**Background**

Public hospitals and blood services grow cells for therapy in sterile disposable bags. They need a heated benchtop rocking bioreactor with a lidded tray that drives a wave through the culture. They buy by tender, and their own technicians maintain the machines. About 400 sets a year are expected.

**Goals**

- Rock up to 12° either way, with angle and rate set by the user, at 2 to 40 cycles a minute. Runs last up to 30 days; service life is 10 years.
- Carry 5 kg of culture on the small tray supplied. The same rocker must also take a larger tray with 25 kg of culture, 350 N in all.
- Warm 5 L from 20 to 37 °C within 90 minutes.
- Show changes in culture weight to within 50 g.
- For harvest, let one person tip the 5 L tray to at least 60° with no more than 100 N. It must stay up by itself.
- Keep the bag's vent filter, 36 mm in diameter, warm and dry.

**Constraints**

- The bag has a 6 mm rod in each end, up to 330 mm long; the rods lie about 450 mm apart. Bag and tray are changed without tools.
- While rocking, the machine takes no more than 650 mm of bench depth. The whole set weighs no more than 35 kg.
- No gap that closes during rocking, and that a finger can enter, may become narrower than 25 mm.
- Supply is 100 to 240 V, 700 W at most. Protection is IP21, and safety follows IEC 61010-1.
- Existing pump and gas modules need six 6-pin IEEE 1394 sockets. Ethernet, USB-B and a 15-pin D-sub socket are also required.
- A technician must be able to change any wearing part of the drive, a power supply or a circuit board on site within an hour.
- The tender price aim is €15,000 for the complete set.

## Design

**1. What the wave asks of the drive**

The large tray sets the drive. I assume that 25 kg of liquid shifts 120 mm from the axis: 245 N × 0.12 m = 29 N m. The load stands about 0.1 m above the axis, which adds 350 N × 0.1 m × sin 12° = 7 N m. At 40 cycles a minute, inertia adds about 1.4 kg m² × 3.7 rad/s² = 5 N m. That makes 41 N m at the ends of the stroke, as a peak. I set 40 N m rated and 60 N m peak.

**2. Two axes, because one cannot harvest**

The rocking axis lies at mid-depth, 152 mm above the bench. At the tray's front edge it would have to hold 350 N × 0.22 m = 77 N m all the time.

The same axis can't tip the tray to 60°. An edge 230 mm away would sink 199 mm, into the bench. So a second hinge runs along the platform's front edge and is worked by hand. A motor there would need its own brake and encoder for a movement made once per run.

**3. Belt and servo instead of a crank**

A crank is cheap but fixes the angle, and the user must set it. A servo motor can also hold the tray level or park it.

- The 200 W brushless motor gives 0.64 N m. A 32:1 planetary gearbox and a 20:60 tooth belt make 96:1, so 0.64 × 96 × 0.9 = 55 N m is available. The current limit keeps the drive to 40 N m rated and 60 N m peak.
- Rocking 12° at 40 cycles a minute peaks at 50°/s, or 800 rpm at the motor. The drive's 90°/s limit needs 1,440 rpm.
- A gearbox directly on the axis would show all its backlash at each reversal. The belt stage divides it by three.
- Gearbox and motor are 169 mm long and end 2 mm short of the right support. The drum therefore hangs left of the middle.

**4. Keeping the supports upright under the belt**

At 60 N m the belt pulls 60 / 0.0477 m = 1,260 N. Each strand needs about half of that as pretension, so the bearings always carry some 1.2 kN.

- Two 16 mm aluminium supports carry stub pins and sealed 6204 bearings. The worst bearing load is about 1.5 kN, against a static rating near 6.5 kN.
- A 4 mm stainless tie joins the supports through the belt's loop, so the pull can't spread them.
- A 12 × 18 mm rib stiffens the 10 mm platform.
- The right bearing locates the platform. The left one can slide 1 mm each way, so heat doesn't load the pair.
- The platform is aluminium. In steel of the same thickness it would weigh 7 kg more, and the set would reach 37 kg.

**5. Parking on steel before harvest**

Tipped forward, 350 N hangs about 0.2 m ahead of the axis: 70 N m, more than the drive's peak. The drive therefore first presses the cheeks against steel posts at 14°. Each post takes 70 / (2 × 0.05 m) = 700 N. On a lever of 10.5 mm, that puts 75 MPa into its 10 mm pin.

Two 60 N gas springs pass over centre, so the folded plate needs no latch. Raised, they give 120 N × 0.2 m = 24 N m. The tray then stands at 74° to the bench, with its weight almost over the hinge, and stays there. A damper in each cheek catches the last 5 to 7.5° of the way down. I estimate 11 J with the large load over the last 10°, against 16 J for the pair. A fall from higher up brings more, which the missing lift must prevent.

**6. Holding and warming the bag**

A clamp that only squeezed the rod would have to resist the bag's pull by spring force. A fixed hook takes the pull instead, and a sprung rail merely shuts the way out.

The 140 W heater mat lies under a 1.5 mm aluminium plate, flush with the tray's floor. Foam separates it from the steel base. The middle temperature sensor reaches the bag through a rubber membrane that keeps the tray tight.

Four pins slide into keyholes in the tilt plate, and the power plug mates in the same movement. The ends of two screws bar the way back while the plate lies folded. Raising it frees the tray without tools.

**7. A lid that fits the bench while it swings**

The lid's skirt is 531 mm deep. An upright box of the same depth and height would sweep 649 mm at 12° and use up the whole limit. The dome leans inward by 13°, and the machine sweeps about 565 mm.

Lid, hatch, cover and tray shell are vacuum formed. Injection moulds of this size would weigh heavily on 400 sets a year, so the price aim decides this. Small parts with ribs and hinges are still moulded.

**8. Weighing, fingers and spills**

- The rocker stands on four 50 kg load cells. The foot pads sit 3.5 mm below the chassis, so no weight bypasses the cells.
- The spring forks are sunk into the platform. At 14° the narrowest closing gap to the cover is 26 mm.
- Hoods enclose the support heads. Raised collars line the roof openings, and a chute leads drips past the boards.

**9. Wiring and stopping**

The platform's leads follow the rib and the right cheek, then hang in a loop to a clamp on the support. The heater's lead has another loop at the tilt hinge.

The latching front button cuts the drive and heater relays and the brake's supply without the processor. A raised tilt plate does the same to rocking and heating. Bought parts include the motor, gearbox, belt, servo drive, both supplies, load cells, gas springs, dampers and friction hinges.

**Making**

- *Milled 6061:* supports, cheeks, guards, drum plates, cradle walls, forks and hinge blocks. Bearing seats and screw faces need accuracy, and 400 sets don't justify casting tools.
- *Laser-cut plate and sheet:* chassis, platform, service plates, tray base, tilt plate, jaws and rails. Bends keep an inside radius of one thickness.
- *Pulley bar:* drum and pinion are sawn to length, so no teeth are cut.
- *Turned:* pivot pins, tray pins, sleeves, bushes and sensor ring.
- *Vacuum formed and routed ABS:* cover, lid, hatch and tray shell, with leaning walls and rounded corners.
- *Injection moulded:* grips, rear bezel, openers, filter heater halves and stand, all with draft.
- *Sintered PA12:* roof collars, which follow the arch without a tool.
- *Die cut:* foam, seal and membrane.

**Assembly and service**

1. Fit cells and feet, then the preassembled drive, supports, tie, rear panel and window.
2. Screw the two loaded service plates on from below, and wire the open base.
3. Lower the cover; fit the rear bezel and adjusting foot.
4. Build the platform and lower it between the supports. Thread the belt, close its pinned joint and bolt in the pivot pins.
5. Tension the belt with the jack screw from below, and clamp the cradle.
6. Fit the side panels, tilt plate, tray, lid and filter heater.

For service, the side panels come off and the electrics drop out on their plates. The pinned belt is changed in place.

**Check against the brief**

- **Rocking angle and rate:** met by the drive; 12° lies inside the 14° stops, and 40 cycles a minute take 50 of its 90°/s. How the user sets both and reads the weight must still be worked out, as the model has no display or keys.
- **25 kg, 350 N:** missed, because the large tray can't yet be raised safely. Rocking it takes 41 N m against 60 N m; the liquid's shift is to be tested.
- **30-day runs, 10 years:** to be tested, above all belt and bearing grease under small swings.
- **Warming 5 L:** 356 kJ / 140 W = 42 minutes without losses; to be tested.
- **Weight within 50 g:** to be tested.
- **Harvest:** 74° to the bench against 60°, met; the springs hold it there. Lifting the 5 L tray takes about 33.5 N m / 0.46 m = 73 N of the 100 N allowed, met by calculation.
- **Vent filter:** two 3 W foils surround it; dryness is to be tested.
- **Bag and tray without tools:** met; 340 mm hooks take the 330 mm rods 451 mm apart, the rails open by hand, and the raised tray slides off its keyholes.
- **Bench depth:** 565 of 650 mm without cords, met.
- **Mass:** 30.4 of 35 kg, met as drawn, without the lift.
- **Finger gap:** 26 mm at the 14° stop and more within the 12° stroke, against 25 mm, met.
- **Power:** drive 312 W, tray heater 140 W and about 50 W at 24 V make 502 W. With the supplies' losses that is at most 6.1 A × 100 V = 610 VA, under 700 W, met.
- **IP21 and IEC 61010-1:** to be tested.
- **Sockets:** six 6-pin IEEE 1394, one Ethernet, one USB-B and one 15-pin D-sub, met.
- **One-hour repairs:** to be tested.
- **Price:** not costed. Formed shells, pulley bar and bought drive units serve it.

One weak spot can't stay. The large tray takes about 190 N to start lifting, because the springs don't help near dead centre, and if it slips, it comes down on the hands beneath. Before the rocker is released for the large tray, it must have a lift that carries this load and holds it at any height. The model doesn't have this lift yet. Its drive, place and stroke have to be worked out: it must give about 190 N × 0.46 m = 87 N m at the hinge, leave the 5 L tray free to be tipped by hand, and weigh no more than the 4.6 kg that the set has left.

Two others stay open. An empty tray must be pushed down with about 45 N; the buyer has yet to say whether that suits, or the springs must be weaker. There is no separate emergency stop beside the latching button; the IEC 61010-1 risk assessment must settle whether to add one.

design.py (build123d, millimetres) builds the pieces and their assembly, and ends with product, the parts list, where each made piece names the folder of its shop programs. Its other words: bodies: what moves as one, the first standing still; joins: how the copies of a body hold; joints: a tree, each at 0 in the pose drawn; after: joints that move first; holds_by: the pair that keeps a setting, or hand, or load; stops: copies that meet at the end of a range; loops: pins that close a linkage; couples: gears, screws, belts and cables; followers: pushed along until they touch; springs: their two ends; cables: drawn only; order: each copy with the way it comes from, and how far; show: about six seconds of the product at work; comes_out: pulls right out; beside: lies by the product; in_place: wound, tied or threaded where it sits; carries: the load of its use; yearly: how many are made in a year; spec: the ratings, loads, sizes and flows of such a product; drives: what moves each axis; tools: tool points with their payload; unit: two parts of one bought reducer or screw. Part 1 of 4:

FILE: design.py
import functools
import math

from build123d import *


UP = (Align.CENTER, Align.CENTER, Align.MIN)
DOWN = (Align.CENTER, Align.CENTER, Align.MAX)
SIDES = (-1, 1)

# ---- Standard fasteners
PITCH = {3: 0.5, 4: 0.7, 5: 0.8, 6: 1.0, 8: 1.25, 10: 1.5, 12: 1.75}
CORE = {3: 2.5, 4: 3.3, 5: 4.2, 6: 5.0, 8: 6.8, 10: 8.5, 12: 10.2}
CLEAR = {3: 3.4, 4: 4.5, 5: 5.5, 6: 6.6, 8: 9.0, 10: 11.0}
TAPPED = {3: 9, 4: 12, 5: 12, 6: 13, 8: 20, 10: 19}  # depth of blind threads
SUNK_HEAD = 2.24  # ISO 10642 head over thread diameter
CLINCH = {3: (4.2, 6.3, 1.5), 4: (5.4, 7.9, 2.0)}  # shank, body, height

# ---- Base cover and what is let into it
FLOOR_Z = 8
COVER = dict(x=202, y=280, z=FLOOR_Z, lean=14, side_lean=2, crown=128, roof_r=850, brow_r=36, chamfer=24, edge_r=10)
COVER_WALL, GAP = 4, 0.3  # gap round what is let into it
WINDOW = dict(foot=47, shoulder=39, shoulder_z=33, crown=38, r=7, edge_r=2, insert=(4, 9))
WINDOW_Y, WINDOW_DEPTH, WINDOW_SCREWS = -280, 20, [(-30, -266), (30, -266)]
BUTTON_Z, BUTTON_THREAD, BUTTON_WAY = 25, 16, 20
RECESS = dict(x=163, z0=16, z1=57, r=4, wall=2.5, taper=1, screw_x=154, screw_z=30)
BEZEL = dict(slope=4, drop=0.6)  # its roof and floor fall outward, so that drips run away from the connectors
GRIP = dict(foot=62, shoulder=48, z0=26, shoulder_z=61, crown=66, r=8)
GRIP_DEPTH, GRIP_WALL = 25, 3
GRIP_FLANGE = dict(size=(160, 54), r=4, z=46, stud_y=71)
SIDE_PANEL = dict(inset=33, r=8, thick=1.5, gap=0.5)  # the steel flanks under the cover's arch
SIDE_SCREW_Y = (70, 190)
BLOCK = dict(at=(178, 254), back=7, length=18, high=15, insert=(5, 11))  # in the cover's four corners
SUPPORT_SLOT = dict(x0=120.5, x1=169, y=66, r=5, lap=2)
COLLAR = dict(y=62, margin=5, wall=2.5, lap=3, high=3, r=6, guard=48)
CHUTE = dict(floor=((-62, 76), (10, 54)), rim=((10, 60), (-10, 70), (-30, 123), (-62, 123)), dam=(-8, 7), spout=14)

# ---- Lid and hatch
LID_WALL, BLEND = 3, 3
SKIRT = dict(x=221.5, y=266, z=224, top=259, r=7, corner=20, draft=3, root_r=4, end_r=14, land=0.5)
LID = dict(x=203, y=250, z=SKIRT["top"], lean=13, side_lean=8.5, crown=463, roof_r=530, brow_r=40, chamfer=28, edge_r=12)
EXIT = dict(x=241, y=73, shoulder=293, crown=310, lean=12, r=12, skirt_x=255.5, skirt_y=85)
CORNER_CUT = ((173, 260), (215, 224))
SEAM = dict(y=20, gap=1, lid_r=7, hatch_r=20)
STEP = dict(high=327, knee=133, low=272, foot=106, r=20)
BEAD = dict(out=5, r=4.5, drop=5, lip=5, lip_x=86)
HINGE = dict(x=95, width=48, leaf=22, thick=8, knuckle=11, rise=8.5, screw_y=14, screw_x=15, hole=5)
BACKING = (44, 14, 1.5)
BUMPER = dict(x=209.5, y=208, size=(8, 20), high=5)
LID_HOOK = dict(width=80, tip=251, high=20, thick=1.2, slide=5.5)  # reaches under the rear rail, below its swing

# ---- Chassis and weighing feet
CHASSIS = dict(x=196, y=272, thick=8, corner=22)
DECK_Z = FLOOR_Z + CHASSIS["thick"]
CELL = dict(x=165, y=170, size=(25, 130, 22), span=106, pitch=15, spacer=(30, 24, 4))
FOOT = dict(d=32, high=4.5, stem=45, hole=12)  # its pad stays clear of the chassis, so that all weight goes through the cell
WHEEL = dict(d=70, thick=2, z=2.5, notches=(24, 5), hole=18, play=1.5)  # turns the front right foot, 3.5 mm up or down
DRAIN = dict(y=17, size=(10, 24), notch=(20, 28), slots=((130, -161.5), (130, -69)), slot=(50, 4))
VENT = dict(x=(52, 14, 7), y=-249, length=26, width=8, fan_r=38)
# The electrics stand on two plates that drop out of the chassis; their leads are unplugged through the open flanks
SERVICE_SHEET = 3
SUPPLY_BAY = dict(y=-116, opening=(254, 224), plate=(282, 227), screws=(134, (-185, -100, -20)))
BOARD_BAY = dict(y=155.5, opening=(274, 115), plate=(298, 119), screws=(143, (108, 200)))
BAYS = (SUPPLY_BAY, BOARD_BAY)

# ---- Rocking joint
SEAT_GRIP = 0.02  # seats are cut so much under the pin that they hold
AXIS_Z, ROCK = 152, 14
SUPPORT = dict(x=144, thick=16, half=60, head=30, hip_z=-61, neck_r=6.5, hip_r=4, boss=(28, 2), lead_in=0.8, bore=13, screw_y=45, dowel_y=22, dowel=12)
TIE = dict(width=12, thick=4, eye=17, r=8)  # from hip to hip through the belt's loop, so that the belt's pull cannot spread the supports
FLOAT = 1  # the right bearing locates the platform; the left one slides so far each way on its pin
SUPPORT_WINDOW = (56, 30, 10, -100)  # width, height, corner, middle
CHEEK = dict(x=125, thick=17, r=62, hole=40, screw_y=24, notch_z=-38, notch_r=6.5, dowel=8)
GUARD = dict(thick=22.5, plate=2.5, way=(36, 44), notch_z=-28, notch_r=30, hole=26, screw=(10, 42.5))  # hoods the support's head
CABLE_WAY = dict(y=-40, width=11, deep=8)
PIVOT_BEARING = (20, 47, 14, 28.6)  # 6204: bore, outside, width, inner ring
PIVOT_PIN = dict(d=19.98, length=26, head=(27, 3), slot=(2, 1.5))
STOP = dict(r=50, pin=(10, 32), sleeve=(16, 16), edge=0.5)  # steel, far stiffer than the belt
HOME = (-21, -52)  # where the home switch looks at the edge of the cheek's notch

# ---- Belt drive: AT5-420 belt, 50 wide
BELT = dict(x=-63, width=50, back=1.5, pitch=5, length=420, cord=0.61, groove=(3.7, 2.7, 1.1))
DRUM = dict(teeth=60, width=52, bore=44, pilot=(50, 3), bolt_r=33)
DRUM_PLATE = dict(r=56, thick=10, hole=30, screw_y=46, spigot=(49.96, 2.5))
PINION = dict(teeth=20, length=57, bore=14, keyway=2.3)
PINION_Y, PINION_Z = 45, 57
PINION_BEARING = (15, 35, 11, 21.4)  # 6202
STUB = dict(seat=(13.97, 18), collar=(20, 3), journal=15.01)
KEY = (5, 25)  # DIN 6885 A 5 x 5 x 25
KEY_AT = dict(gearbox=8, motor=4)  # from the flange
CRADLE = dict(thick=10, y=45, base=(44, 12), half=35, top=32, screw_y=28, dowel_y=39, dowel=8, clamp=(18, 32), travel=10, bearing_wall=13, shoulder=30)
# The second pin under each wall and support: its head is under size, its lands are a share of it, and its shank is a step thinner
DIAMOND = dict(under=0.04, land=0.2, flank=30, step=2, shank=6, press=0.01)
BOND_GAP = dict(shaft=0.02, bearing=0.1, pivot=0.04)  # for retaining compound; the pinion's bearing takes its line from the pinion
JACK = dict(thread=12, length=16, tip=3, offset=4.2, seat=10)  # its cone wedges the cradle rearward to tension the belt
GEARBOX = dict(ratio=32, d=60, round=48, length=72, pilot=(40, 3), bolt_circle=52, shaft=(14, 35), collar=(17, 5))  # size 60 flange
MOTOR = dict(side=60, length=97, flange=7, pilot=(50, 3), bolt_circle=70, shaft=(14, 30))  # 60 mm servo flange

# ---- Platform and tilt joint
PLATFORM = dict(x=174, y=228, z=190, thick=10, window_y=36, notch=(68, 42), lead=(55, -185, 24, 60), pin_way=(25, 10, 30), groove=(16, 3))
RIB = dict(length=330, y=-69, size=(12, 18), r=1.5, pitch=38, screws=9)  # keeps the platform flat under the belt's pull
TILT_Y, TILT_Z, TILT = -222, 194, 60
HINGE_BLOCK = dict(thick=10, length=50, high=12, screws=(-205, -187))
TILT_BUSH = dict(bore=8, d=10.06, length=3.7, flange=(14, 1.5))
TILT_SCREW = dict(shoulder=(7.85, 4.8), thread=(6, 9), head=(13, 3), slot=(1.5, 1.5))
TILT_PLATE = dict(x=188, y0=-232, y1=228, z=203, thick=2, drop=20)
SPRING_X, SPRING_SLOT = 113, (-52, 206, 22)
ROD_EYE, TUBE_EYE = (-22, 185), (198, 189)  # folded, the springs lie under the line from hinge to rear eye
GAS = dict(tube=18, rod=8, eye=(14, 10, 6.1), neck=16, body=178, rod_length=190, piston=(14, 6))
LUG = dict(length=46, foot=20, gap=11, r=8, play=0.6)
FORK = dict(prongs=21, nose=9, neck=13, tail=28, width=34, screws=(8, 19))  # sunk in the platform, it stays over 25 mm from the cover
FORK_WAY = dict(x=(-15, 38), y=(-7, 9.5))  # for the fork's pin and clip, from the middle of the eye
# Units with a plunger: its tip stands up by reach when it is free, and can be pressed in by stroke
DAMPER = dict(y=40, body=(12, 66), rod=(4, 50), cap=(8, 4), reach=35, stroke=25, way=9)
TILT_SWITCH = dict(at=(78, 0), thread=12, body=(16, 16), rod=(6, 20), reach=15, stroke=4)  # pressed only while the plate lies folded
PADS = ((162, 200), (85, 100), (85, -100))
SENSOR_X, SENSOR = 166, dict(body=(14, 10), tip=12, hole=22)
PLUG = dict(x=55, y=214, socket=(60, 36, 20), ear=(22, 198), plug=(36, 12, 9), screw_x=12, sunk=3.5)
POCKET = dict(end_gap=2, gap=1, funnel=(6, 12))  # the keyholes stop and guide the tray, and the plug's body touches nothing
CONTACT = dict(x=5, z=-5, d=3, length=7)  # they meet their floating sleeves once the pins run in the straight slots

# ---- Tray
TRAY = dict(x=205, y=237.5, z=205, thick=1, flange_y=212, hem=8)
LEDGE = dict(width=15, tape=(12, 420, 1))  # the flanges' return, to which the shell is taped
TRAY_PIN = dict(x=135, y=150, neck=(8, 2.5), head=(14, 2), cone=1.3, pilot=(6, 0.8), thread=(5, 8.5), slot=(1.5, 1), slide=20, play=0.6)
KEYHOLE = dict(slot=8.8, entry=20, throat=30)
SHELL = dict(x=215, y=225.9, wall=3, floor=153, rim=177, top=251, lip=239, ramp=(198, 231), r=(12, 8, 5))
HEAT_PLATE = dict(x=105, y=190, thick=1.5, r=8, lap=6, hole=42, edge_r=1)
SEAT = dict(flare=30, r=3.5, root_r=1)  # the heat plate lies in it, flush with the tray's floor
FOAM, MAT, SEAL = 6, 1.5, 1
RING = dict(bore=38, ledge=30, flange=(50, 1.2), length=4.2)
MEMBRANE, SENSOR_CAP = dict(d=37.8, hole=14, thick=0.5), dict(d=20, thick=1)  # they shut the tray's floor over the middle sensor
JAW = dict(x=188, y=222.4, ear_x=172, top=231.2, edge=-248.4, foot=18)
EAR_FLATS = dict(shut=(-236, -242), open=(-248, -250.4))  # where the rail's roof stops on the jaw's ears, as y on the shut rail
BAG_HOOK = dict(x=170, low=214, tip=-227, rod=6, play=0.4, r=3, notch_r=4.5, sealant=0.1)  # for the 6 mm rod in the bag's end
AXLE = dict(y=-244, z=238.2, d=5, x=212.4)
RAIL = dict(x=194, front=-256, back=-229, low=231, lip=233.2, brow=244.5, top=248.5)
RAIL_HOOK = dict(y=-250, gap=0.5, side_play=0.25, end_play=0.2)  # the return flange that locks the rail on the openers
OPENER = dict(x=215, front=-257, back=-229, low=230, top=248, facet=6, chin=4.5, wall=2.5, draft=0.6)
OPENER_R = dict(head=0.8, spigot=0.8, root=0.5)  # inside corners; the spigot's root stays clear of the rail's end
CLAMP, CLAMP_SHEET = 48, 1.2
CLAMP_SPRING = dict(x=(143, 159), wire=1.0, r=3.4, pitch=1.1, coils=9, leg=9, reach=8.5, preload=55, hole=2)

# ---- Electrics
SUPPLY_48 = dict(at=(0, -115), size=(232, 81, 31), holes=(190, 60))
SUPPLY_24 = dict(at=(0, -195), size=(194, 55, 26), holes=(160, 36))
SERVO_DRIVE = dict(at=(68, -35), size=(110, 56, 26), holes=(100, 40))
FAN = dict(at=(95, 141), size=(80, 80, 25), holes=(71.5, 71.5))  # 80 mm fan pattern
BOARDS = {"Control board": dict(at=(8, 155), size=(88, 110)), "Power board": dict(at=(-86, 153), size=(96, 100)), "Weighing board": dict(at=(-60, -38), size=(90, 56))}
BOARD = dict(thick=1.6, inset=4, lift=16, r=3)
CHASSIS_EARTH, PLATE_EARTH = (146, 160), (112, -205)
CLIP = dict(size=(10.4, 10, 8), way=(8.6, 6.4), middle=4.2, mains=(135, (-85, 5)), cheek_z=(145, 117), heater_y=-130, rib_x=(-112, -10, 92))
FLAT_CLIP = dict(size=(12, 10, 4.2), way=(6, 2.4), middle=2.2, y=(-172, -86, 0, 86, 172))  # hold the heater's lead under the tilt plate, over the platform's groove
HARNESS_CLAMP = dict(screw=(-45, -96), drop=11, bore=6.4, wall=1.5, width=10)  # on the right support, its screw from the rocking axis
HEADERS = {  # where each lead plugs in, from the middle of its board
    "Control board": {"24 V": (-37, -32), "weighing": (-22, -49), "drive": (0, -49), "button": (20, -49), "brake": (38, -34), "fan": (38, -16),
                      "filter heater 1": (38, 2), "filter heater 2": (38, 20), "tilt": (38, 33), "power": (-38, -15), "home": (-38, -1), "sensors": (-38, 14),
                      "bus": (26, 49), "usb": (11, 49), "signal": (-4, 49), "network": (-24, 38)},
    "Power board": {"48 V": (-40, 0), "drive": (40, -14), "heater": (40, 10), "control": (-8, 44), "button": (-28, 44)},
    "Weighing board": {"cell 1": (-30, -22), "cell 2": (-10, -22), "cell 3": (10, -22), "cell 4": (30, -22), "control": (0, 22)},
}

# ---- Rear panel: x, cut-out, body depth, screw pitch
PANEL = dict(x=166, y=238, top=60, thick=1.5, foot=(145, 18), screws=(-105, 0, 100), earth=(155, 52), middle=39)
INLET = dict(x=[122], cut=(30, 22), depth=42, pitch=(40, 0))  # IEC 60320 C14
BUS_PORT = dict(x=[-35, -21, -7, 7, 21, 35], cut=(9, 14), depth=14, pitch=(0, 22), plug=(10, 17))  # IEEE 1394, 6 pins
NETWORK_PORT = dict(x=[-58], cut=(16, 14), depth=20, pitch=(0, 25))  # RJ45
USB_PORT = dict(x=[-82], cut=(13, 12), depth=20, pitch=(0, 25))  # USB-B
SIGNAL_PORT = dict(x=[-122], cut=(26, 10), depth=14, pitch=(33.3, 0))  # D-sub 15
SIGNAL_POST = dict(across=4.75, high=4.8, thread=2.84, stud=6)  # 4-40 UNC, for the plug's locking screws
HEATER_PORT = dict(x=[66, 52], cut=(9, 9), depth=14, pitch=(0, 20), plug=(9, 9))
FUSE_HOLDER = dict(x=86, pitch=17, thread=12, depth=28, head=(14, 7), nut=(14, 3))  # for 5 x 20 mm fuses
PORTS = {"Mains inlet": INLET, "Bus port": BUS_PORT, "Network port": NETWORK_PORT, "USB port": USB_PORT, "Signal port": SIGNAL_PORT, "Heater port": HEATER_PORT}

# ---- Filter heater on its stand
HEATER_AT, HEATER_TURN, STAND_TURN = (336, -204), 3, 29
HEATER = dict(x=28, nose=-40, tail=35, band=(66, 78), cone=15, apex=10, collar=(31, 53, 99), neck=(26, 44), bore=13, wall=2, draft=2, filter_d=36, seat=37.6,
              boss=(13, 36, 27, 72), pivot=(43, 13, 3), lug=3, ear=(14, 38, 64, 84), gusset=56, magnet_y=-29, boot=8, lift=15)
HEATER_R = dict(wall=1, rib=0.5)  # inside corners between walls, and at the roots of ribs, lugs and bosses
LUG_ROOT = dict(thick=(3.8, 3.5), gap=0.4)  # at the joint and at the ear; its gap to the other half's knuckle
MAGNET_BOSS = dict(outside=(4.2, 4.45), inside=(3.07, 2.8))  # radii at its mouth and at its root
STAND = dict(profile=((16, 53), (21, 38), (31, 17), (41, 5), (52, 2.5)), wall=2.5, leg=((0, 14), (32, 8.5), (59, 14)))
STAND_ARCH = dict(top=36, half=5.4, r=3, reach=22, lean=10)  # leaves a 1 mm land between the legs, where the wall would run out

# ---- Sizes that follow
PANEL_OUT = PANEL["y"] + PANEL["thick"]
SIDE_OUT = CHASSIS["x"] + SIDE_PANEL["thick"]
SUPPORT_X = (-SUPPORT["x"] - FLOAT, SUPPORT["x"])
FLOATING_LENGTH = PIVOT_BEARING[2] + 2 * FLOAT + SUPPORT["bore"]
GUARD_X = CHEEK["x"] + CHEEK["thick"]
PLATFORM_TOP = PLATFORM["z"] + PLATFORM["thick"]
RISE = PLATFORM["z"] - AXIS_Z
TRAY_TOP = TRAY["z"] + TRAY["thick"]
LEDGE_Z = SHELL["top"] - SHELL["wall"] - LEDGE["tape"][2]
SEAT_Z = TRAY_TOP + FOAM + SHELL["wall"]
PLATE_Z = SEAT_Z + SEAL
BED_Z = SHELL_FLOOR = PLATE_Z + HEAT_PLATE["thick"]
DRUM_X = [BELT["x"] + k * DRUM["width"] / 2 for k in SIDES]
GEARBOX_X = DRUM_X[1] + CRADLE["thick"]
MOTOR_X = GEARBOX_X + GEARBOX["length"]
PINION_X = GEARBOX_X - GEARBOX["collar"][1]
BEARING_X = PINION_X - PINION["length"] - STUB["collar"][1]
CRADLE_X = (BEARING_X - CRADLE["bearing_wall"], GEARBOX_X)
CRADLE_TOP = DECK_Z + CRADLE["thick"]
HINGE_LEAN = math.asin(SEAM["y"] / LID["roof_r"])
HINGE_R = LID["roof_r"] + HINGE["rise"]
HINGE_AXIS = (HINGE_R * math.sin(HINGE_LEAN), LID["crown"] - LID["roof_r"] + HINGE_R * math.cos(HINGE_LEAN))
LEAF_LEAN = math.asin(HINGE["screw_y"] / HINGE_R)
LEAF_DROP = HINGE_R * math.cos(LEAF_LEAN) - LID["roof_r"]
GAS_SHUT = math.dist(ROD_EYE, TUBE_EYE)
HEATER_OPEN = 2 * math.degrees(math.atan2(HEATER["ear"][0], HEATER["ear"][2] - HEATER["pivot"][0]))  # the ears meet
HIP_Z = AXIS_Z + SUPPORT["hip_z"]
BEZEL_PULL = (0, math.cos(math.radians(BEZEL["slope"])), -math.sin(math.radians(BEZEL["slope"])))


def turned(point, centre, angle):
    y, z, a = point[0] - centre[0], point[1] - centre[1], math.radians(angle)
    return centre[0] + y * math.cos(a) - z * math.sin(a), centre[1] + y * math.sin(a) + z * math.cos(a)


GAS_OPEN = math.dist(turned(ROD_EYE, (TILT_Y, TILT_Z), TILT), TUBE_EYE)


def grid(dx, dy, at=(0, 0)):
    """The corners of a dx by dy rectangle, or its two ends if one side is nil."""
    return sorted({(at[0] + i * dx / 2, at[1] + j * dy / 2) for i in SIDES for j in SIDES})


def square_on(circle):
    return grid(circle / math.sqrt(2), circle / math.sqrt(2))


def board_holes(board, at=None):
    return grid(*(s - 2 * BOARD["inset"] for s in board["size"]), at or board["at"])


def bay_screws(bay):
    x, ys = bay["screws"]
    return [(k * x, y) for k in SIDES for y in ys]


SUPPORT_MIDS = [x + k * SUPPORT["thick"] / 2 for k, x in zip(SIDES, SUPPORT_X)]
CHEEK_MID = CHEEK["x"] + CHEEK["thick"] / 2
FEET = grid(2 * CELL["x"], 2 * CELL["y"] + CELL["span"])
WHEEL_AT = (CELL["x"], -CELL["y"] - CELL["span"] / 2)
FIXED_FEET = [p for p in FEET if p != WHEEL_AT]
CELL_SEATS = grid(2 * CELL["x"], 2 * CELL["y"] - CELL["span"])
CELL_SCREWS = [p for seat in CELL_SEATS for p in grid(CELL["pitch"], 0, seat)]
SUPPORT_SCREWS = [p for x in SUPPORT_MIDS for p in grid(0, 2 * SUPPORT["screw_y"], (x, 0))]
SUPPORT_DOWELS, SUPPORT_DIAMONDS = ([(x, k * SUPPORT["dowel_y"]) for x in SUPPORT_MIDS] for k in SIDES)
CRADLE_MID = (sum(CRADLE_X) / 2, PINION_Y)
CRADLE_CLAMPS = grid(*(2 * s for s in CRADLE["clamp"]), CRADLE_MID)
WALL_MIDS = (CRADLE_X[0] + CRADLE["bearing_wall"] / 2, GEARBOX_X - CRADLE["thick"] / 2)
WALL_SCREWS = [(x, PINION_Y + k * CRADLE["screw_y"]) for x in WALL_MIDS for k in SIDES]
WALL_DOWELS, WALL_DIAMONDS = ([(x, PINION_Y + k * CRADLE["dowel_y"]) for x in WALL_MIDS] for k in SIDES)
SUPPLY_SCREWS = [p for s in (SUPPLY_48, SUPPLY_24) for p in grid(*s["holes"], s["at"])]
STANDOFFS = [p for board in BOARDS.values() for p in board_holes(board)]
PANEL_SCREWS = [(x, PANEL["y"] - PANEL["foot"][1] + 8) for x in PANEL["screws"]]
COVER_SCREWS = grid(*(2 * s for s in BLOCK["at"]))
SIDE_SCREWS = sorted((k * y, FLOOR_Z + CHASSIS["thick"] / 2) for y in SIDE_SCREW_Y for k in SIDES)
GRIP_STUDS = grid(2 * GRIP_FLANGE["stud_y"], 0, (0, GRIP_FLANGE["z"]))
FAN_SCREWS, DRIVE_SCREWS = grid(*FAN["holes"], FAN["at"]), grid(*SERVO_DRIVE["holes"], SERVO_DRIVE["at"])
SUPPLY_PLATE_SUNK = {4: bay_screws(SUPPLY_BAY) + DRIVE_SCREWS, 3: SUPPLY_SCREWS + board_holes(BOARDS["Weighing board"])}
BOARD_PLATE_SUNK = {4: bay_screws(BOARD_BAY) + FAN_SCREWS, 3: board_holes(BOARDS["Control board"]) + board_holes(BOARDS["Power board"])}
BAY_SCREWS = bay_screws(SUPPLY_BAY) + bay_screws(BOARD_BAY)
JACK_AT = (CRADLE_MID[0], CRADLE_MID[1] + JACK["offset"])
CHASSIS_SUNK = {8: SUPPORT_SCREWS, 6: CELL_SCREWS, 4: COVER_SCREWS + PANEL_SCREWS, 3: WINDOW_SCREWS}
CHASSIS_TAPPED = {4: BAY_SCREWS + [CHASSIS_EARTH], JACK["thread"]: [JACK_AT]}
CHEEK_SCREWS = grid(2 * CHEEK_MID, 2 * CHEEK["screw_y"])
CHEEK_DOWELS = grid(2 * CHEEK_MID, 0)
DAMPERS = [(k * CHEEK_MID, k * DAMPER["y"]) for k in SIDES]
RIB_SCREWS = [((i - RIB["screws"] // 2) * RIB["pitch"], RIB["y"]) for i in range(RIB["screws"])]
TIE_SCREWS = [(x, SUPPORT["screw_y"]) for x in SUPPORT_MIDS]
GUARD_SCREWS = grid(2 * (GUARD_X + GUARD["screw"][0]), 2 * GUARD["screw"][1])
DRUM_PLATE_SCREWS = grid(DRUM["width"] + DRUM_PLATE["thick"], 2 * DRUM_PLATE["screw_y"], (BELT["x"], 0))
FORK_SCREWS = [(k * SPRING_X + i * FORK["screws"][0], TUBE_EYE[0] + FORK["screws"][1]) for k in SIDES for i in SIDES]
BLOCK_HOLES = [(y - TILT_Y, PLATFORM_TOP - PLATFORM["thick"] / 2 - TILT_Z) for y in HINGE_BLOCK["screws"]]
WINDOW_FRONT = -CHASSIS["y"] - 0.5 - WINDOW_Y
SENSORS = [(-SENSOR_X, 0), (0, 0), (SENSOR_X, 0)]
TRAY_PINS = grid(2 * TRAY_PIN["x"], 2 * TRAY_PIN["y"])
TRAY_LOCKS = grid(2 * TRAY_PIN["x"], 0, (0, TRAY_PIN["y"] + TRAY_PIN["head"][0] / 2 + TRAY_PIN["play"] + 4))  # rise behind the rear pins as the plate shuts
SPRING_HOOKS = sorted(k * x - CLAMP_SPRING["coils"] * CLAMP_SPRING["pitch"] / 2 for k in SIDES for x in CLAMP_SPRING["x"])
FUSES = grid(0, FUSE_HOLDER["pitch"], (FUSE_HOLDER["x"], PANEL["middle"]))
SOCKET_STUDS = grid(2 * PLUG["ear"][0], 0, (PLUG["x"], PLUG["ear"][1]))
PLUG_SCREWS = grid(2 * PLUG["screw_x"], 0, (PLUG["x"], PLUG["y"]))
POCKET_DEPTH = TILT_PLATE["y1"] - PLUG["y"] + PLUG["plug"][1] / 2 + POCKET["end_gap"]
PORT_HOLES = [p for port in PORTS.values() for x in port["x"] for p in grid(*port["pitch"], (x, PANEL["middle"]))]
SIGNAL_POSTS = grid(*SIGNAL_PORT["pitch"], (*SIGNAL_PORT["x"], PANEL["middle"]))
PORT_SCREWS = [p for p in PORT_HOLES if p not in SIGNAL_POSTS]
BEZEL_SCREWS = grid(2 * RECESS["screw_x"], 0, (0, RECESS["screw_z"]))


# ======================================================================== features used by many pieces
def on(plane, points):
    """Places on a plane; a hole runs against the plane's normal."""
    return [plane.location * Pos(*p) for p in points]


def top(z):
    return Plane.XY.offset(z)


def underside(z, points):
    return [Pos(x, y, z) * Rot(180, 0, 0) for x, y in points]


def facing(way, x, points):
    """Places on a face that looks along +X (way 1) or -X (way -1), given as (y, z)."""
    return [Pos(x, y, z) * Rot(0, 90 * way, 0) for y, z in points]


def rearward(y, points):
    return [Pos(x, y, z) * Rot(-90, 0, 0) for x, z in points]


def bore(places, d, depth):
    with Locations(*places):
        Cylinder(d / 2, depth, align=DOWN, mode=Mode.SUBTRACT)


def tap(places, d):
    """A blind thread, with its core drilled two pitches deeper."""
    bore(places, d, TAPPED[d])
    bore(places, CORE[d], TAPPED[d] + 2 * PITCH[d])


def countersink(places, d, depth):
    """A clearance hole for an ISO 10642 screw."""
    bore(places, CLEAR[d], depth)
    with Locations(*places):
        Cone(CLEAR[d] / 2, SUNK_HEAD * d / 2, (SUNK_HEAD * d - CLEAR[d]) / 2, align=DOWN, mode=Mode.SUBTRACT)


def lead_in(places, d, size=0.5):
    with Locations(*places):
        Cone(d / 2, d / 2 + size, size, align=DOWN, mode=Mode.SUBTRACT)


def round_piece(profile):
    """A solid of revolution about Z from (radius, z) corners."""
    with BuildPart() as piece:
        with BuildSketch(Plane.XZ):
            Polygon(*profile, align=None)
        revolve(axis=Axis.Z)
    return piece.part


def tube(inside, outside, z0, z1):
    return round_piece([(inside / 2, z0), (outside / 2, z0), (outside / 2, z1), (inside / 2, z1)])


def folded(points, thick):
    """The section of a folded sheet along its middle line, with an inside radius of one thickness."""
    with BuildSketch() as section:
        with BuildLine():
            FilletPolyline(*points, radius=1.5 * thick)
        trace(line_width=thick)
    return section.sketch


def cut_box(x, y, z):
    with Locations((min(x), min(y), min(z))):
        Box(abs(x[1] - x[0]), abs(y[1] - y[0]), abs(z[1] - z[0]), align=(Align.MIN,) * 3, mode=Mode.SUBTRACT)


def slice_off(point, normal, inset=0.0):
    """Takes away what lies beyond a plane, or beyond the plane so far inside it."""
    split(bisect_by=Plane(point, z_dir=normal).offset(-inset), keep=Keep.BOTTOM)


def tapered(start, end):
    """A ruled body between two sketches that stand in place."""
    with BuildPart() as body:
        loft([start, end], ruled=True)
    return body.part


def screw_slot(z, width, depth, across):
    cut_box((-across, across), (-width / 2, width / 2), (z - depth, z))


# ======================================================================== formed shells
def hood(s, inset=0.0, floor=None):
    """An arched body with leaning ends and chamfered flanks; inset gives the parallel surface inside it."""
    lean, side = math.radians(s["lean"]), math.radians(s["side_lean"])
    bottom, high = s["z"] - 80, s["crown"] + 20
    half = s["y"] - inset / math.cos(lean)
    with BuildPart() as body:
        with BuildSketch(Plane.YZ) as outline:
            Polygon(*[(k * (half - (z - s["z"]) * math.tan(lean)), z) for k, z in ((-1, bottom), (1, bottom), (1, high), (-1, high))], align=None)
            with Locations((0, s["crown"] - s["roof_r"])):
                Circle(s["roof_r"] - inset, mode=Mode.INTERSECT)
            fillet(outline.vertices().filter_by(lambda v: v.Y > bottom + 1), s["brow_r"] - inset)
        extrude(amount=s["x"] + 50, both=True)
        for k in SIDES:
            split(bisect_by=Plane((k * (s["x"] - inset / math.cos(side)), 0, s["z"]), z_dir=(k * math.cos(side), 0, math.sin(side))), keep=Keep.BOTTOM)
        flank = lambda e: abs(e.center().X) > 50 and e.center().Z > bottom + 1 and abs(e.tangent_at(0.5).X) < 0.4
        chamfer(body.edges().filter_by(flank), s["chamfer"] - 0.55 * inset)
        fillet(body.edges().filter_by(flank), s["edge_r"] - inset)
        split(bisect_by=Plane.XY.offset(s["z"] if floor is None else floor))
    return body.part


def arch_outline(s, z0, grow=0.0):
    """A trapezoid with an arched top and round shoulders, standing on z0."""
    with BuildSketch() as sketch:
        with BuildLine():
            Polyline((-s["shoulder"], s["shoulder_z"]), (-s["foot"], z0), (s["foot"], z0), (s["shoulder"], s["shoulder_z"]))
            ThreePointArc((s["shoulder"], s["shoulder_z"]), (0, s["crown"]), (-s["shoulder"], s["shoulder_z"]))
        make_face()
        fillet(sketch.vertices().filter_by(lambda v: v.Y > z0 + 1 or "z0" in s), s["r"])
        if grow:
            offset(amount=grow, kind=Kind.INTERSECTION)
    return sketch.sketch


def skirt(inset, floor):
    """A drafted block with a round top edge, and a wing under each of the tubing's exits."""
    grow = (SKIRT["z"] - floor) * math.tan(math.radians(SKIRT["draft"])) - inset
    with BuildPart() as block:
        with BuildSketch(Plane.XY.offset(floor)) as plan:
            RectangleRounded(2 * (SKIRT["x"] + grow), 2 * (SKIRT["y"] + grow), SKIRT["corner"] + grow)
            RectangleRounded(2 * (EXIT["skirt_x"] + grow), 2 * (EXIT["skirt_y"] + grow), EXIT["r"] + 4 + grow)
            fillet(plan.vertices().filter_by(lambda v: abs(v.X) < SKIRT["x"] + 5 and abs(v.Y) < EXIT["skirt_y"] + 5), SKIRT["root_r"] - grow)
        extrude(amount=SKIRT["top"] - inset - floor, taper=SKIRT["draft"])
        fillet(block.edges().group_by(Axis.Z)[-1], SKIRT["r"] - inset)
    return block.part


def tubing_exit(inset):
    """The two bulges through which the bag's tubing leaves the lid."""
    lean, bottom = math.radians(EXIT["lean"]), SKIRT["top"] - 12
    half = lambda z: EXIT["y"] - inset / math.cos(lean) - (z - SKIRT["top"]) * math.tan(lean)
    rise = EXIT["crown"] - EXIT["shoulder"]
    roof_r = (EXIT["y"] ** 2 + rise**2) / (2 * rise)
    with BuildPart() as bulge:
        with BuildSketch(Plane.YZ) as outline:
            Polygon(*[(k * half(z), z) for k, z in ((-1, bottom), (1, bottom), (1, EXIT["crown"] + 9), (-1, EXIT["crown"] + 9))], align=None)
            with Locations((0, EXIT["crown"] - roof_r)):
                Circle(roof_r - inset, mode=Mode.INTERSECT)
            fillet(outline.vertices().filter_by(lambda v: v.Y > bottom + 1), 2 * EXIT["r"] - inset)
        extrude(amount=EXIT["x"] + 20, both=True)
        for k in SIDES:
            split(bisect_by=Plane((k * (EXIT["x"] - inset / math.cos(lean)), 0, SKIRT["top"]), z_dir=(k * math.cos(lean), 0, math.sin(lean))), keep=Keep.BOTTOM)
        fillet(bulge.edges().filter_by(lambda e: abs(e.center().X) > 50 and e.center().Z > bottom + 1), EXIT["r"] - inset)
    return bulge.part


def blend_in(body, boss, r, floor):
    """Adds a boss to a body that is being built, and rounds its root."""
    before = body.part
    add(boss)
    fillet(new_edges(before, boss, combined=body.part).filter_by(lambda e: e.center().Z > floor + 0.5), r)


@functools.cache
def lid_body(inset=0.0, floor=SKIRT["z"]):
    with BuildPart() as body:
        add(skirt(inset, floor))
        add(hood(LID, inset, SKIRT["top"] - 10))
        root = body.edges().filter_by(lambda e: abs(e.center().Z - SKIRT["top"] + inset) < 0.01).filter_by(
            lambda e: abs(e.center().X) < LID["x"] + 2 and abs(e.center().Y) < LID["y"] + 2 and abs(e.center().X) + abs(e.center().Y) < 440)
        fillet(root, SKIRT["root_r"] + inset)
        blend_in(body, tubing_exit(inset), BLEND + inset, floor)
    return body.part


def step_outline(grow=0.0):
    """All that lies below the hatch's stepped edge, seen from the front."""
    s, far, bottom = STEP, 300, 180
    with BuildSketch() as sketch:
        Polygon((-far, bottom), (far, bottom), (far, s["high"]), (s["knee"], s["high"]), (s["foot"], s["low"]), (-s["foot"], s["low"]), (-s["knee"], s["high"]), (-far, s["high"]), align=None)
        fillet(sketch.vertices().filter_by(lambda v: abs(v.X) < far - 1), s["r"])
        if grow:
            offset(amount=grow, kind=Kind.INTERSECTION)
    return sketch.sketch


def below_step(grow=0.0):
    with BuildPart() as prism:
        with BuildSketch(Plane.XZ):
            add(step_outline(grow))
        extrude(amount=300, both=True)
    return prism.part


@functools.cache
def hatch_body(inset=0.0, floor=STEP["low"] - 20):
    """The lid's dome, stepped out to a bead that laps over the lid's edge, with a finger lip in the middle."""
    lean = math.radians(LID["lean"])
    lip_top = STEP["low"] + LID_WALL - inset - 0.3
    with BuildPart() as bead:
        add(hood(LID, inset - BEAD["out"], floor))
        add(below_step(LID_WALL - inset), mode=Mode.INTERSECT)
        step_faces = bead.faces().filter_by(lambda f: f.center().Z > floor + 1 and abs(f.normal_at().Y) < 1e-3 and (f.normal_at().Z > 0.3))
        shared = [e for f in step_faces for e in f.edges()]
        fillet([e for e in shared if sum(e.is_same(other) for other in shared) == 1], BEAD["r"] - inset)
    with BuildPart() as lip:
        nose = LID["y"] - (STEP["low"] - LID["z"]) * math.tan(lean) + BEAD["out"] + BEAD["lip"] + 1
        with BuildSketch(Plane.XY.offset(floor)) as plan:
            Polygon((-BEAD["lip_x"], -nose), (BEAD["lip_x"], -nose), (BEAD["lip_x"] + 20, -nose + 14), (BEAD["lip_x"] + 20, -nose + 40), (-BEAD["lip_x"] - 20, -nose + 40), (-BEAD["lip_x"] - 20, -nose + 14), align=None)
            fillet(plan.vertices(), 10)
            offset(amount=(STEP["low"] - floor) * math.tan(math.radians(4)) - 1.3 - inset)
        extrude(amount=lip_top - floor, taper=4)
        fillet(lip.edges().group_by(Axis.Z)[-1], BEAD["r"] - inset)
    with BuildPart() as body:
        add(hood(LID, inset, floor))
        blend_in(body, bead.part, BLEND + inset, floor)
        if inset:
            add(lip.part)
        else:
            blend_in(body, lip.part, BLEND / 2, floor)
    return body.part


def seam_outline(y, z, r):
    """Seen from the side: what lies in front of y and above z, with a round corner."""
    with BuildSketch() as sketch:
        Polygon((-320, z), (y, z), (y, 520), (-320, 520), align=None)
        fillet(sketch.vertices().group_by(Axis.X)[-1].sort_by(Axis.Y)[0], r)
    return sketch.sketch


def corner_outline():
    """Seen from above: the corner of the skirt that is cut away for the clamp opener."""
    (x0, y0), (x1, y1) = CORNER_CUT
    with BuildSketch() as sketch:
        Polygon((x0, y0 + 20), (x0, y0), (x1, y1), (x1 + 20, y1), (x1 + 20, y0 + 20), align=None)
        fillet(sketch.vertices().filter_by(lambda v: v.X < x1 + 1 and v.Y < y0 + 1), 5.5)
    return sketch.sketch


def skirt_outline():
    """Seen from the front: the skirt between its two cut corners."""
    with BuildSketch() as sketch:
        with Locations((0, SKIRT["z"])):
            RectangleRounded(2 * CORNER_CUT[0][0], 80, SKIRT["end_r"], align=(Align.CENTER, Align.MIN))
    return sketch.sketch


def hinge_holes(way):
    """Where the screws of the hinge leaves pass through the roof: way 1 in the lid, -1 in the hatch."""
    y = (LID["roof_r"] - LID_WALL / 2) * math.sin(HINGE_LEAN + way * LEAF_LEAN)
    return [(k * HINGE["x"] + i * HINGE["screw_x"], y) for k in SIDES for i in SIDES]


def make_lid():
    with BuildPart() as opening:
        with BuildSketch(Plane.YZ):
            add(seam_outline(SEAM["y"] + SEAM["gap"] / 2, STEP["high"], SEAM["lid_r"]))
        extrude(amount=250, both=True)
        with Locations((0, -LID["y"], STEP["low"] - 5)):
            Box(2 * STEP["knee"] + 40, 60, 80, align=UP)
        add(below_step(), mode=Mode.SUBTRACT)
    with BuildPart() as skirt_ends:
        with BuildSketch(Plane.XZ.offset(CORNER_CUT[0][1])):
            with Locations((0, SKIRT["z"])):
                Rectangle(2 * CORNER_CUT[0][0] + 2, 2 * SKIRT["end_r"])
            add(skirt_outline(), mode=Mode.SUBTRACT)
        extrude(amount=10)
        mirror(about=Plane.XZ)
    with BuildPart() as lid:
        add(lid_body())
        add(lid_body(LID_WALL, SKIRT["z"] - 10), mode=Mode.SUBTRACT)
        add(opening.part, mode=Mode.SUBTRACT)
        with BuildSketch(top(SKIRT["z"] - 1)):
            add(corner_outline())
            mirror(about=Plane.YZ)
            mirror(about=Plane.XZ)
        extrude(amount=SKIRT["top"] - SKIRT["z"] + 6, mode=Mode.SUBTRACT)
        add(skirt_ends.part, mode=Mode.SUBTRACT)
        Box(2 * (EXIT["skirt_x"] - SKIRT["land"]), 2 * (SKIRT["y"] - SKIRT["land"]), 1000, mode=Mode.INTERSECT)  # a flat land on the rim, to stand on while it is routed
        bore(on(top(LID["crown"] + 1), hinge_holes(1)), HINGE["hole"], 10)
    return lid.part


def make_hatch():
    seam_y, edge_z = SEAM["y"] - SEAM["gap"] / 2, STEP["high"] - BEAD["drop"]
    with BuildPart() as rear:
        with BuildSketch(Plane.YZ):
            with Locations((seam_y - SEAM["hatch_r"], 200)):
                Rectangle(320, 300, align=(Align.MIN, Align.MIN))
            add(seam_outline(seam_y, edge_z, SEAM["hatch_r"]), mode=Mode.SUBTRACT)
        extrude(amount=250, both=True)
    with BuildPart() as hatch:
        add(hatch_body())
        add(hatch_body(LID_WALL, STEP["low"] - 30), mode=Mode.SUBTRACT)
        add(below_step(-BEAD["drop"]), mode=Mode.SUBTRACT)
        add(rear.part, mode=Mode.SUBTRACT)
        bore(on(top(LID["crown"] + 1), hinge_holes(-1)), HINGE["hole"], 10)
    return hatch.part


def collar_outline(grow=0.0):
    with BuildSketch() as sketch:
        with Locations((BELT["x"], 0)):
            RectangleRounded(DRUM["width"] + 2 * (DRUM_PLATE["thick"] + COLLAR["margin"] + grow), 2 * (COLLAR["y"] + grow), COLLAR["r"] + grow)
    return sketch.sketch


def slot_outline(grow=0.0):
    s = SUPPORT_SLOT
    with BuildSketch() as sketch:
        with Locations(((s["x0"] + s["x1"]) / 2, 0)):
            RectangleRounded(s["x1"] - s["x0"] + 2 * grow, 2 * (s["y"] + grow), s["r"] + grow)
    return sketch.sketch


def roof_openings():
    with BuildSketch() as sketch:
        add(slot_outline())
        mirror(about=Plane.YZ)
        add(collar_outline())
    return sketch.sketch


def side_outline(floor, shrink=0.0):
    """Seen from the side: the opening under the cover's arch."""
    lean, inset = math.radians(COVER["lean"]), SIDE_PANEL["inset"] + shrink
    half = lambda z: COVER["y"] - inset / math.cos(lean) - (z - FLOOR_Z) * math.tan(lean)
    with BuildSketch() as sketch:
        Polygon(*[(k * half(z), z) for k, z in ((-1, floor), (1, floor), (1, COVER["crown"]), (-1, COVER["crown"]))], align=None)
        with Locations((0, COVER["crown"] - COVER["roof_r"])):
            Circle(COVER["roof_r"] - inset, mode=Mode.INTERSECT)
        fillet(sketch.vertices().filter_by(lambda v: v.Y > floor + 1), SIDE_PANEL["r"] - shrink)
    return sketch.sketch


def recess_outline(grow=0.0, drop=0.0):
    with BuildSketch() as sketch:
        with Locations((0, (RECESS["z0"] + RECESS["z1"] - drop) / 2)):
            RectangleRounded(2 * (RECESS["x"] + grow), RECESS["z1"] - drop - RECESS["z0"] + 2 * grow, RECESS["r"] + grow)
    return sketch.sketch


def window_outline():
    """The notch that the window stands in, drawn on below the cover's rim."""
    flare, below = (WINDOW["foot"] - WINDOW["shoulder"]) / (WINDOW["shoulder_z"] - FLOOR_Z + 1), 8
    return arch_outline({**WINDOW, "foot": WINDOW["foot"] + below * flare}, FLOOR_Z - 1 - below, GAP)


def make_cover():
    with BuildPart() as cover:
        add(hood(COVER))
        add(hood(COVER, COVER_WALL, 0), mode=Mode.SUBTRACT)
        with BuildSketch(top(COVER["crown"] - 20)):
            add(roof_openings())
        extrude(amount=25, mode=Mode.SUBTRACT)
        with BuildSketch(Plane.XZ.offset(COVER["y"] - 25)):
            add(window_outline())
        extrude(amount=30, mode=Mode.SUBTRACT)
        with BuildSketch(Plane.XZ.offset(25 - COVER["y"])):
            add(recess_outline(GAP))
        extrude(amount=-30, mode=Mode.SUBTRACT)
        with BuildSketch(Plane.YZ):
            add(side_outline(0))
        extrude(amount=COVER["x"] + 5, both=True, mode=Mode.SUBTRACT)
    return cover.part


def make_lid_hook():
    """Bonded inside the rear skirt. The lid is set down behind its place and slid forward, and stays on when the tray is tilted."""
    h, t, draft = LID_HOOK, LID_HOOK["thick"], math.radians(SKIRT["draft"])
    upright = lambda z: (SKIRT["y"] - LID_WALL - t / 2 / math.cos(draft) - z * math.tan(draft), SKIRT["z"] + z)
    with BuildPart() as hook:
        with BuildSketch(Plane.YZ):
            add(folded([(h["tip"], SKIRT["z"] + t / 2), upright(t / 2), upright(h["high"])], t))
        extrude(amount=h["width"] / 2, both=True)
        fillet(hook.edges().filter_by(Axis.Z).group_by(Axis.Y)[0], 3)
    return hook.part


def shell_body(inset=0.0, floor=TRAY_TOP, length=SHELL["y"]):
    """All that lies under the tray's surface: a trough between two rims, with a ramp up to each clamp."""
    s, (floor_r, rim_r, lip_r) = SHELL, SHELL["r"]
    with BuildSketch() as section:
        half = [(s["floor"], SHELL_FLOOR), (s["rim"], s["top"]), (s["x"] - 1, s["top"]), (s["x"] + (s["lip"] - 170) / (s["top"] - s["lip"]), 170)]
        Polygon(*half[::-1], *[(-x, z) for x, z in half], align=None)
        for (x, z), r in zip(half, (floor_r, rim_r, lip_r)):
            fillet(section.vertices().filter_by(lambda v: abs(abs(v.X) - x) + abs(v.Y - z) < 0.01), r)
        if inset:
            offset(amount=-inset, kind=Kind.INTERSECTION)
    start, end = s["ramp"]
    slope = (end - SHELL_FLOOR) / (s["y"] - start)
    drop = inset * math.hypot(1, slope)
    with BuildPart() as body:
        with BuildSketch(Plane.XZ):
            add(section.sketch)
        extrude(amount=length, both=True)
        with BuildSketch(Plane.YZ):
            Polygon((start - 20, SHELL_FLOOR - 20 * slope - drop), (length, SHELL_FLOOR - 20 * slope - drop), (length, SHELL_FLOOR + (length - start) * slope - drop), align=None)
            mirror(about=Plane.YZ)
        extrude(amount=s["rim"] + 5, both=True)
        ramps = body.faces().filter_by(lambda f: abs(f.center().X) < 1 and 0.2 < abs(f.normal_at().Y) < 0.9 and f.normal_at().Z > 0)
        fillet([e for f in ramps for e in f.edges() if abs(e.center().Y) < length - 1], rim_r + inset)
        flare, deep = math.radians(SEAT["flare"]), SHELL_FLOOR - SEAT_Z
        with BuildSketch(*underside(SHELL_FLOOR - inset, [(0, 0)])):
            add(heater_outline(GAP + (deep - inset) * math.tan(flare) + inset / math.cos(flare)))
        extrude(amount=deep, taper=SEAT["flare"], mode=Mode.SUBTRACT)
        level = lambda z: body.faces().filter_by(Plane.XY).filter_by(lambda f: abs(f.center().Z - z + inset) < 0.01)[0]
        fillet(level(SHELL_FLOOR).inner_wires()[0].edges(), SEAT["r"] - inset)
        fillet(level(SEAT_Z).edges(), SEAT["root_r"] + inset)
        split(bisect_by=top(floor))
    return body.part


def heater_outline(grow=0.0):
    with BuildSketch() as sketch:
        RectangleRounded(2 * (HEAT_PLATE["x"] + grow), 2 * (HEAT_PLATE["y"] + grow), max(HEAT_PLATE["r"] + grow, 5))
    return sketch.sketch


def hook_notches():
    """Seen from above: the shell's ends are cut back to the bag hooks."""
    h, long = BAG_HOOK, 20
    with BuildSketch() as sketch:
        with Locations(*grid(0, 2 * (JAW["y"] - CLAMP_SHEET - h["sealant"]) + long)):
            RectangleRounded(2 * (h["x"] + h["notch_r"]), long, h["notch_r"])
    return sketch.sketch


def make_tray_shell():
    with BuildPart() as shell:
        add(shell_body())
        add(shell_body(SHELL["wall"], TRAY_TOP - 5, SHELL["y"] + 5), mode=Mode.SUBTRACT)
        for k in SIDES:
            cut_box((k * (TRAY["x"] - 5), k * 250), (-250, 250), (0, SHELL["lip"]))
        with BuildSketch(top(TRAY_TOP)):
            add(heater_outline(-HEAT_PLATE["lap"]))
            add(hook_notches())
        extrude(amount=SHELL["top"] - TRAY_TOP, mode=Mode.SUBTRACT)
    return shell.part


# ======================================================================== base
def chassis_outline():
    c, (first, pitch, count) = CHASSIS, VENT["x"]
    with BuildSketch() as plate:
        Rectangle(2 * c["x"], 2 * c["y"])
        chamfer(plate.vertices(), c["corner"])
        with Locations(*FIXED_FEET):
            Circle(FOOT["hole"] / 2, mode=Mode.SUBTRACT)
        with Locations(WHEEL_AT):
            Circle(WHEEL["hole"] / 2, mode=Mode.SUBTRACT)
        with Locations((CRADLE_MID[0], DRAIN["y"])):
            SlotOverall(*DRAIN["size"][::-1], rotation=90, mode=Mode.SUBTRACT)
        with Locations(*CRADLE_CLAMPS):
            SlotCenterToCenter(CRADLE["travel"], CLEAR[6], rotation=90, mode=Mode.SUBTRACT)
        with Locations(*[(k * (first + i * pitch), VENT["y"]) for k in SIDES for i in range(count)]):
            SlotOverall(VENT["length"], VENT["width"], rotation=90, mode=Mode.SUBTRACT)
        for bay in BAYS:
            with Locations((0, bay["y"])):
                RectangleRounded(*bay["opening"], 4, mode=Mode.SUBTRACT)
    return plate.sketch


def chassis_edges():
    return [place for k in SIDES for place in facing(k, k * CHASSIS["x"], [(y, z - FLOOR_Z) for y, z in SIDE_SCREWS])]


def make_chassis():
    thick = CHASSIS["thick"]
    with BuildPart() as chassis:
        with BuildSketch():
            add(chassis_outline())
        extrude(amount=thick)
        for d, points in CHASSIS_SUNK.items():
            countersink(underside(0, points), d, thick)
        bore(on(top(thick), SUPPORT_DOWELS), 6, thick)
        bore(on(top(thick), SUPPORT_DIAMONDS), 6 - DIAMOND["step"], thick)
        for d, points in CHASSIS_TAPPED.items():
            bore(on(top(thick), points), d, thick)
        tap(chassis_edges(), 4)
    return chassis.part

def bay_outline(bay):
    with BuildSketch() as plate:
        with Locations((0, bay["y"])):
            RectangleRounded(*bay["plate"], 8)
        if bay is BOARD_BAY:
            for dx in [VENT["x"][1] * i for i in range(-2, 3)]:
                with Locations((FAN["at"][0] + dx, FAN["at"][1])):
                    SlotOverall(2 * math.sqrt(VENT["fan_r"] ** 2 - dx**2), VENT["width"], rotation=90, mode=Mode.SUBTRACT)
        else:
            with Locations(*[p for apart, y in DRAIN["slots"] for p in grid(apart, 0, (0, y))]):
                SlotOverall(*DRAIN["slot"], mode=Mode.SUBTRACT)
            with Locations(WHEEL_AT):
                Circle(WHEEL["d"] / 2 + WHEEL["play"], mode=Mode.SUBTRACT)
    return plate.sketch


def service_plate(bay, sunk):
    with BuildPart() as plate:
        with BuildSketch():
            add(bay_outline(bay))
        extrude(amount=SERVICE_SHEET)
        for d, points in sunk.items():
            countersink(underside(0, points), d, SERVICE_SHEET)
    return plate.part


def make_supply_plate():
    with BuildPart() as plate:
        add(service_plate(SUPPLY_BAY, SUPPLY_PLATE_SUNK))
        bore(underside(0, [PLATE_EARTH]), 4, SERVICE_SHEET)
    return plate.part


def make_board_plate():
    return service_plate(BOARD_BAY, BOARD_PLATE_SUNK)


def make_cell_spacer():
    width, length, thick = CELL["spacer"]
    with BuildPart() as spacer:
        with BuildSketch():
            RectangleRounded(width, length, 2)
            with Locations(*grid(CELL["pitch"], 0)):
                Circle(CLEAR[6] / 2, mode=Mode.SUBTRACT)
        extrude(amount=thick)
    return spacer.part


def make_foot_wheel():
    """Clamped on the adjusting foot; its notched rim comes out to the flank, where a fingertip turns it."""
    r, (count, notch) = WHEEL["d"] / 2, WHEEL["notches"]
    with BuildPart() as wheel:
        with BuildSketch():
            Circle(r)
            with PolarLocations(r + notch / 5, count):
                Circle(notch / 2, mode=Mode.SUBTRACT)
            Circle(4.1, mode=Mode.SUBTRACT)
        extrude(amount=WHEEL["thick"])
    return wheel.part


def support_threads():
    """In its foot, and in both hips, so that one piece serves either side."""
    points = grid(0, 2 * SUPPORT["screw_y"], (SUPPORT["thick"] / 2, 0))
    return underside(DECK_Z - AXIS_Z, points) + on(top(SUPPORT["hip_z"]), points)


def make_support():
    """Origin on the rocking axis, at the inner face; +X points outward."""
    s, foot = SUPPORT, DECK_Z - AXIS_Z
    width, high, corner, middle = SUPPORT_WINDOW
    with BuildPart() as support:
        with BuildSketch(Plane.YZ) as outline:
            half = [(s["half"], foot), (s["half"], s["hip_z"]), (s["head"], s["hip_z"]), (s["head"], 0)]
            Polygon(*half, *[(-y, z) for y, z in half[::-1]], align=None)
            for y, r in ((s["half"], s["hip_r"]), (s["head"], s["neck_r"])):
                fillet(outline.vertices().filter_by(lambda v: abs(abs(v.X) - y) + abs(v.Y - s["hip_z"]) < 0.01), r)
            Circle(s["head"])
            with Locations((0, middle)):
                RectangleRounded(width, high, corner, mode=Mode.SUBTRACT)
        extrude(amount=s["thick"])
        with BuildSketch(Plane.YZ):
            Circle(s["boss"][0] / 2)
        extrude(amount=-s["boss"][1])
        chamfer(support.edges().group_by(Axis.X)[0], s["lead_in"])
        seat = facing(-1, -s["boss"][1], [(0, 0)])
        bore(seat, PIVOT_BEARING[0], s["bore"])
        lead_in(seat, PIVOT_BEARING[0])
        bore(seat, CLEAR[10], s["thick"] + s["boss"][1])
        bore(facing(-1, 0, [(0, -STOP["r"])]), STOP["pin"][0] - SEAT_GRIP, s["thick"])
        bore(facing(-1, 0, [HOME]), 8, s["thick"])
        tap(facing(-1, 0, [HARNESS_CLAMP["screw"]]), 4)
        tap(support_threads(), 8)
        bore(underside(foot, grid(0, 2 * s["dowel_y"], (s["thick"] / 2, 0))), 6, s["dowel"])
    return support.part


def make_support_tie():
    span = SUPPORT_MIDS[1] - SUPPORT_MIDS[0]
    with BuildPart() as tie:
        with BuildSketch() as outline:
            Rectangle(span, TIE["width"])
            with Locations(*grid(span, 0)):
                Circle(TIE["eye"] / 2)
            fillet(outline.vertices().filter_by(lambda v: abs(abs(v.Y) - TIE["width"] / 2) < 0.01), TIE["r"])
            with Locations(*grid(span, 0)):
                Circle(CLEAR[8] / 2, mode=Mode.SUBTRACT)
        extrude(amount=TIE["thick"])
    return tie.part


def stop_sleeve_profile():
    (d, length), inside, edge = STOP["sleeve"], (STOP["pin"][0] - SEAT_GRIP) / 2, STOP["edge"]
    return [(inside, 0), (d / 2, 0), (d / 2, length - edge), (d / 2 - edge, length), (inside + edge, length), (inside, length - edge)]


def make_stop_sleeve():
    return round_piece(stop_sleeve_profile())


def from_cradle(points):
    return [(x - CRADLE_MID[0], y - CRADLE_MID[1]) for x, y in points]


def cradle_outline():
    with BuildSketch() as plate:
        RectangleRounded(CRADLE_X[1] - CRADLE_X[0] + 6, 2 * CRADLE["y"], 5)
        with Locations((0, -CRADLE["y"])):
            RectangleRounded(DRAIN["notch"][0], 2 * DRAIN["notch"][1], 5, mode=Mode.SUBTRACT)
    return plate.sketch


def make_cradle_foot():
    """Origin under its middle."""
    thick = CRADLE["thick"]
    with BuildPart() as foot:
        with BuildSketch():
            add(cradle_outline())
        extrude(amount=thick)
        bore(on(top(thick), from_cradle(CRADLE_CLAMPS)), 6, thick)
        bore(on(top(thick), from_cradle(WALL_DOWELS)), 5, thick)
        bore(on(top(thick), from_cradle(WALL_DIAMONDS)), 5 - DIAMOND["step"], thick)
        countersink(underside(0, from_cradle(WALL_SCREWS)), 5, thick)
        countersink(underside(0, [(0, 0)]), JACK["seat"], thick)  # the jack screw's cone bears on its rear side
    return foot.part


def wall_foot(thick, y):
    return underside(CRADLE_TOP - PINION_Z, grid(0, 2 * y, (thick / 2, 0)))


def cradle_wall(thick):
    """An upright of the cradle; origin on the pinion's axis, thickness along +X."""
    foot, (base, high) = CRADLE_TOP - PINION_Z, CRADLE["base"]
    with BuildPart() as wall:
        with BuildSketch(Plane.YZ) as outline:
            half = [(base, foot), (base, foot + high), (CRADLE["half"], CRADLE["top"])]
            Polygon(*half, *[(-y, z) for y, z in half[::-1]], align=None)
            fillet(outline.vertices().group_by(Axis.Y)[-1], 15)
        extrude(amount=thick)
        tap(wall_foot(thick, CRADLE["screw_y"]), 5)
        bore(wall_foot(thick, CRADLE["dowel_y"]), 5, CRADLE["dowel"])
    return wall.part


def make_gearbox_wall():
    thick = CRADLE["thick"]
    with BuildPart() as wall:
        add(cradle_wall(thick))
        seat = facing(1, thick, [(0, 0)])
        bore(seat, GEARBOX["pilot"][0], thick)
        lead_in(seat, GEARBOX["pilot"][0])
        countersink(facing(-1, 0, square_on(GEARBOX["bolt_circle"])), 5, thick)
    return wall.part


def make_bearing_wall():
    thick, (_, outside, width, _) = CRADLE["bearing_wall"], PINION_BEARING
    with BuildPart() as wall:
        add(cradle_wall(thick))
        seat = facing(1, thick, [(0, 0)])
        bore(seat, outside + BOND_GAP["bearing"], width)
        lead_in(seat, outside + BOND_GAP["bearing"])
        bore(seat, CRADLE["shoulder"], thick)
    return wall.part


def tip_radius(teeth):
    return teeth * BELT["pitch"] / (2 * math.pi) - BELT["cord"]


def tooth_corners(teeth):
    """The outline of AT5 pulley bar."""
    mouth, root, deep = BELT["groove"]
    r = tip_radius(teeth)
    groove = [(math.sqrt(r**2 - mouth**2 / 4), -mouth / 2), (r - deep, -root / 2), (r - deep, root / 2), (math.sqrt(r**2 - mouth**2 / 4), mouth / 2)]
    return [turned(p, (0, 0), 360 * i / teeth) for i in range(teeth) for p in groove]


def make_pinion():
    d, length = PINION["bore"], PINION["length"]
    with BuildPart() as pinion:
        with BuildSketch():
            Polygon(*tooth_corners(PINION["teeth"]), align=None)
            Circle(d / 2, mode=Mode.SUBTRACT)
            Rectangle(d / 2 + PINION["keyway"], KEY[0], align=(Align.MIN, Align.CENTER), mode=Mode.SUBTRACT)  # DIN 6885 keyway
        extrude(amount=length)
        lead_in([Pos(0, 0, length), Rot(180, 0, 0)], d)
    return pinion.part


def stub_profile():
    (seat, seat_length), (collar, collar_length), journal = STUB["seat"], STUB["collar"], STUB["journal"]
    end = collar_length + PINION_BEARING[2]
    return [(0, -seat_length), (seat / 2 - 0.5, -seat_length), (seat / 2, 1 - seat_length), (seat / 2, 0), (collar / 2, 0), (collar / 2, collar_length),
            (journal / 2, collar_length), (journal / 2, end - 0.5), (journal / 2 - 0.5, end), (0, end)]


def make_pinion_stub():
    return round_piece(stub_profile())


def make_rear_panel():
    t, (foot_x, foot_y), y = PANEL["thick"], PANEL["foot"], PANEL["y"]
    with BuildPart() as panel:
        with BuildSketch(Plane.YZ):
            add(folded([(y - foot_y, DECK_Z + t / 2), (y + t / 2, DECK_Z + t / 2), (y + t / 2, PANEL["top"])], t))
        extrude(amount=PANEL["x"], both=True)
        for k in SIDES:
            cut_box((k * foot_x, k * PANEL["x"]), (y - foot_y, y + t), (DECK_Z, DECK_Z + 5))
        with BuildSketch(Plane.XZ.offset(-y)):
            for port in PORTS.values():
                with Locations(*[(x, PANEL["middle"]) for x in port["x"]]):
                    RectangleRounded(port["cut"][0] + 0.4, port["cut"][1] + 0.4, 1)
        extrude(amount=-t, mode=Mode.SUBTRACT)
        bore(rearward(y + t, PORT_HOLES), CLEAR[3], t)
        bore(rearward(y + t, FUSES), FUSE_HOLDER["thread"] + 0.5, t)
        bore(rearward(y + t, BEZEL_SCREWS), CLINCH[3][0], t)
        bore(rearward(y + t, [PANEL["earth"]]), 4, t)
        bore(on(top(DECK_Z + t), PANEL_SCREWS), CLINCH[4][0], t)
    return panel.part


def cover_back():
    lean = math.radians(COVER["lean"])
    return Plane((0, COVER["y"], FLOOR_Z), x_dir=(1, 0, 0), z_dir=(0, math.cos(lean), math.sin(lean)))


def bezel_body(inset=0.0):
    rise = (COVER["y"] - PANEL_OUT) * math.tan(math.radians(BEZEL["slope"]))
    return tapered(Plane.XZ.offset(-PANEL_OUT) * Pos(0, rise) * recess_outline(-RECESS["taper"] - inset, BEZEL["drop"]), Plane.XZ.offset(-COVER["y"]) * recess_outline(-inset, BEZEL["drop"]))


def make_rear_bezel():
    with BuildPart() as bezel:
        add(bezel_body())
        add(bezel_body(RECESS["wall"]), mode=Mode.SUBTRACT)
        with BuildSketch(Plane.XZ.offset(-PANEL_OUT)):
            with Locations(*BEZEL_SCREWS):
                RectangleRounded(2 * (RECESS["x"] - RECESS["screw_x"]) - 3, 12, 1)
                Circle(CLEAR[3] / 2, mode=Mode.SUBTRACT)
        extrude(amount=RECESS["wall"] / BEZEL_PULL[1], dir=BEZEL_PULL)
        split(bisect_by=cover_back(), keep=Keep.BOTTOM)
    return bezel.part


def button_way():
    """The room behind the window's front wall in which the button's body lies."""
    with BuildSketch() as sketch:
        with Locations((0, (BUTTON_Z + FLOOR_Z) / 2)):
            SlotCenterToCenter(BUTTON_Z - FLOOR_Z, BUTTON_WAY, rotation=90)
    return sketch.sketch
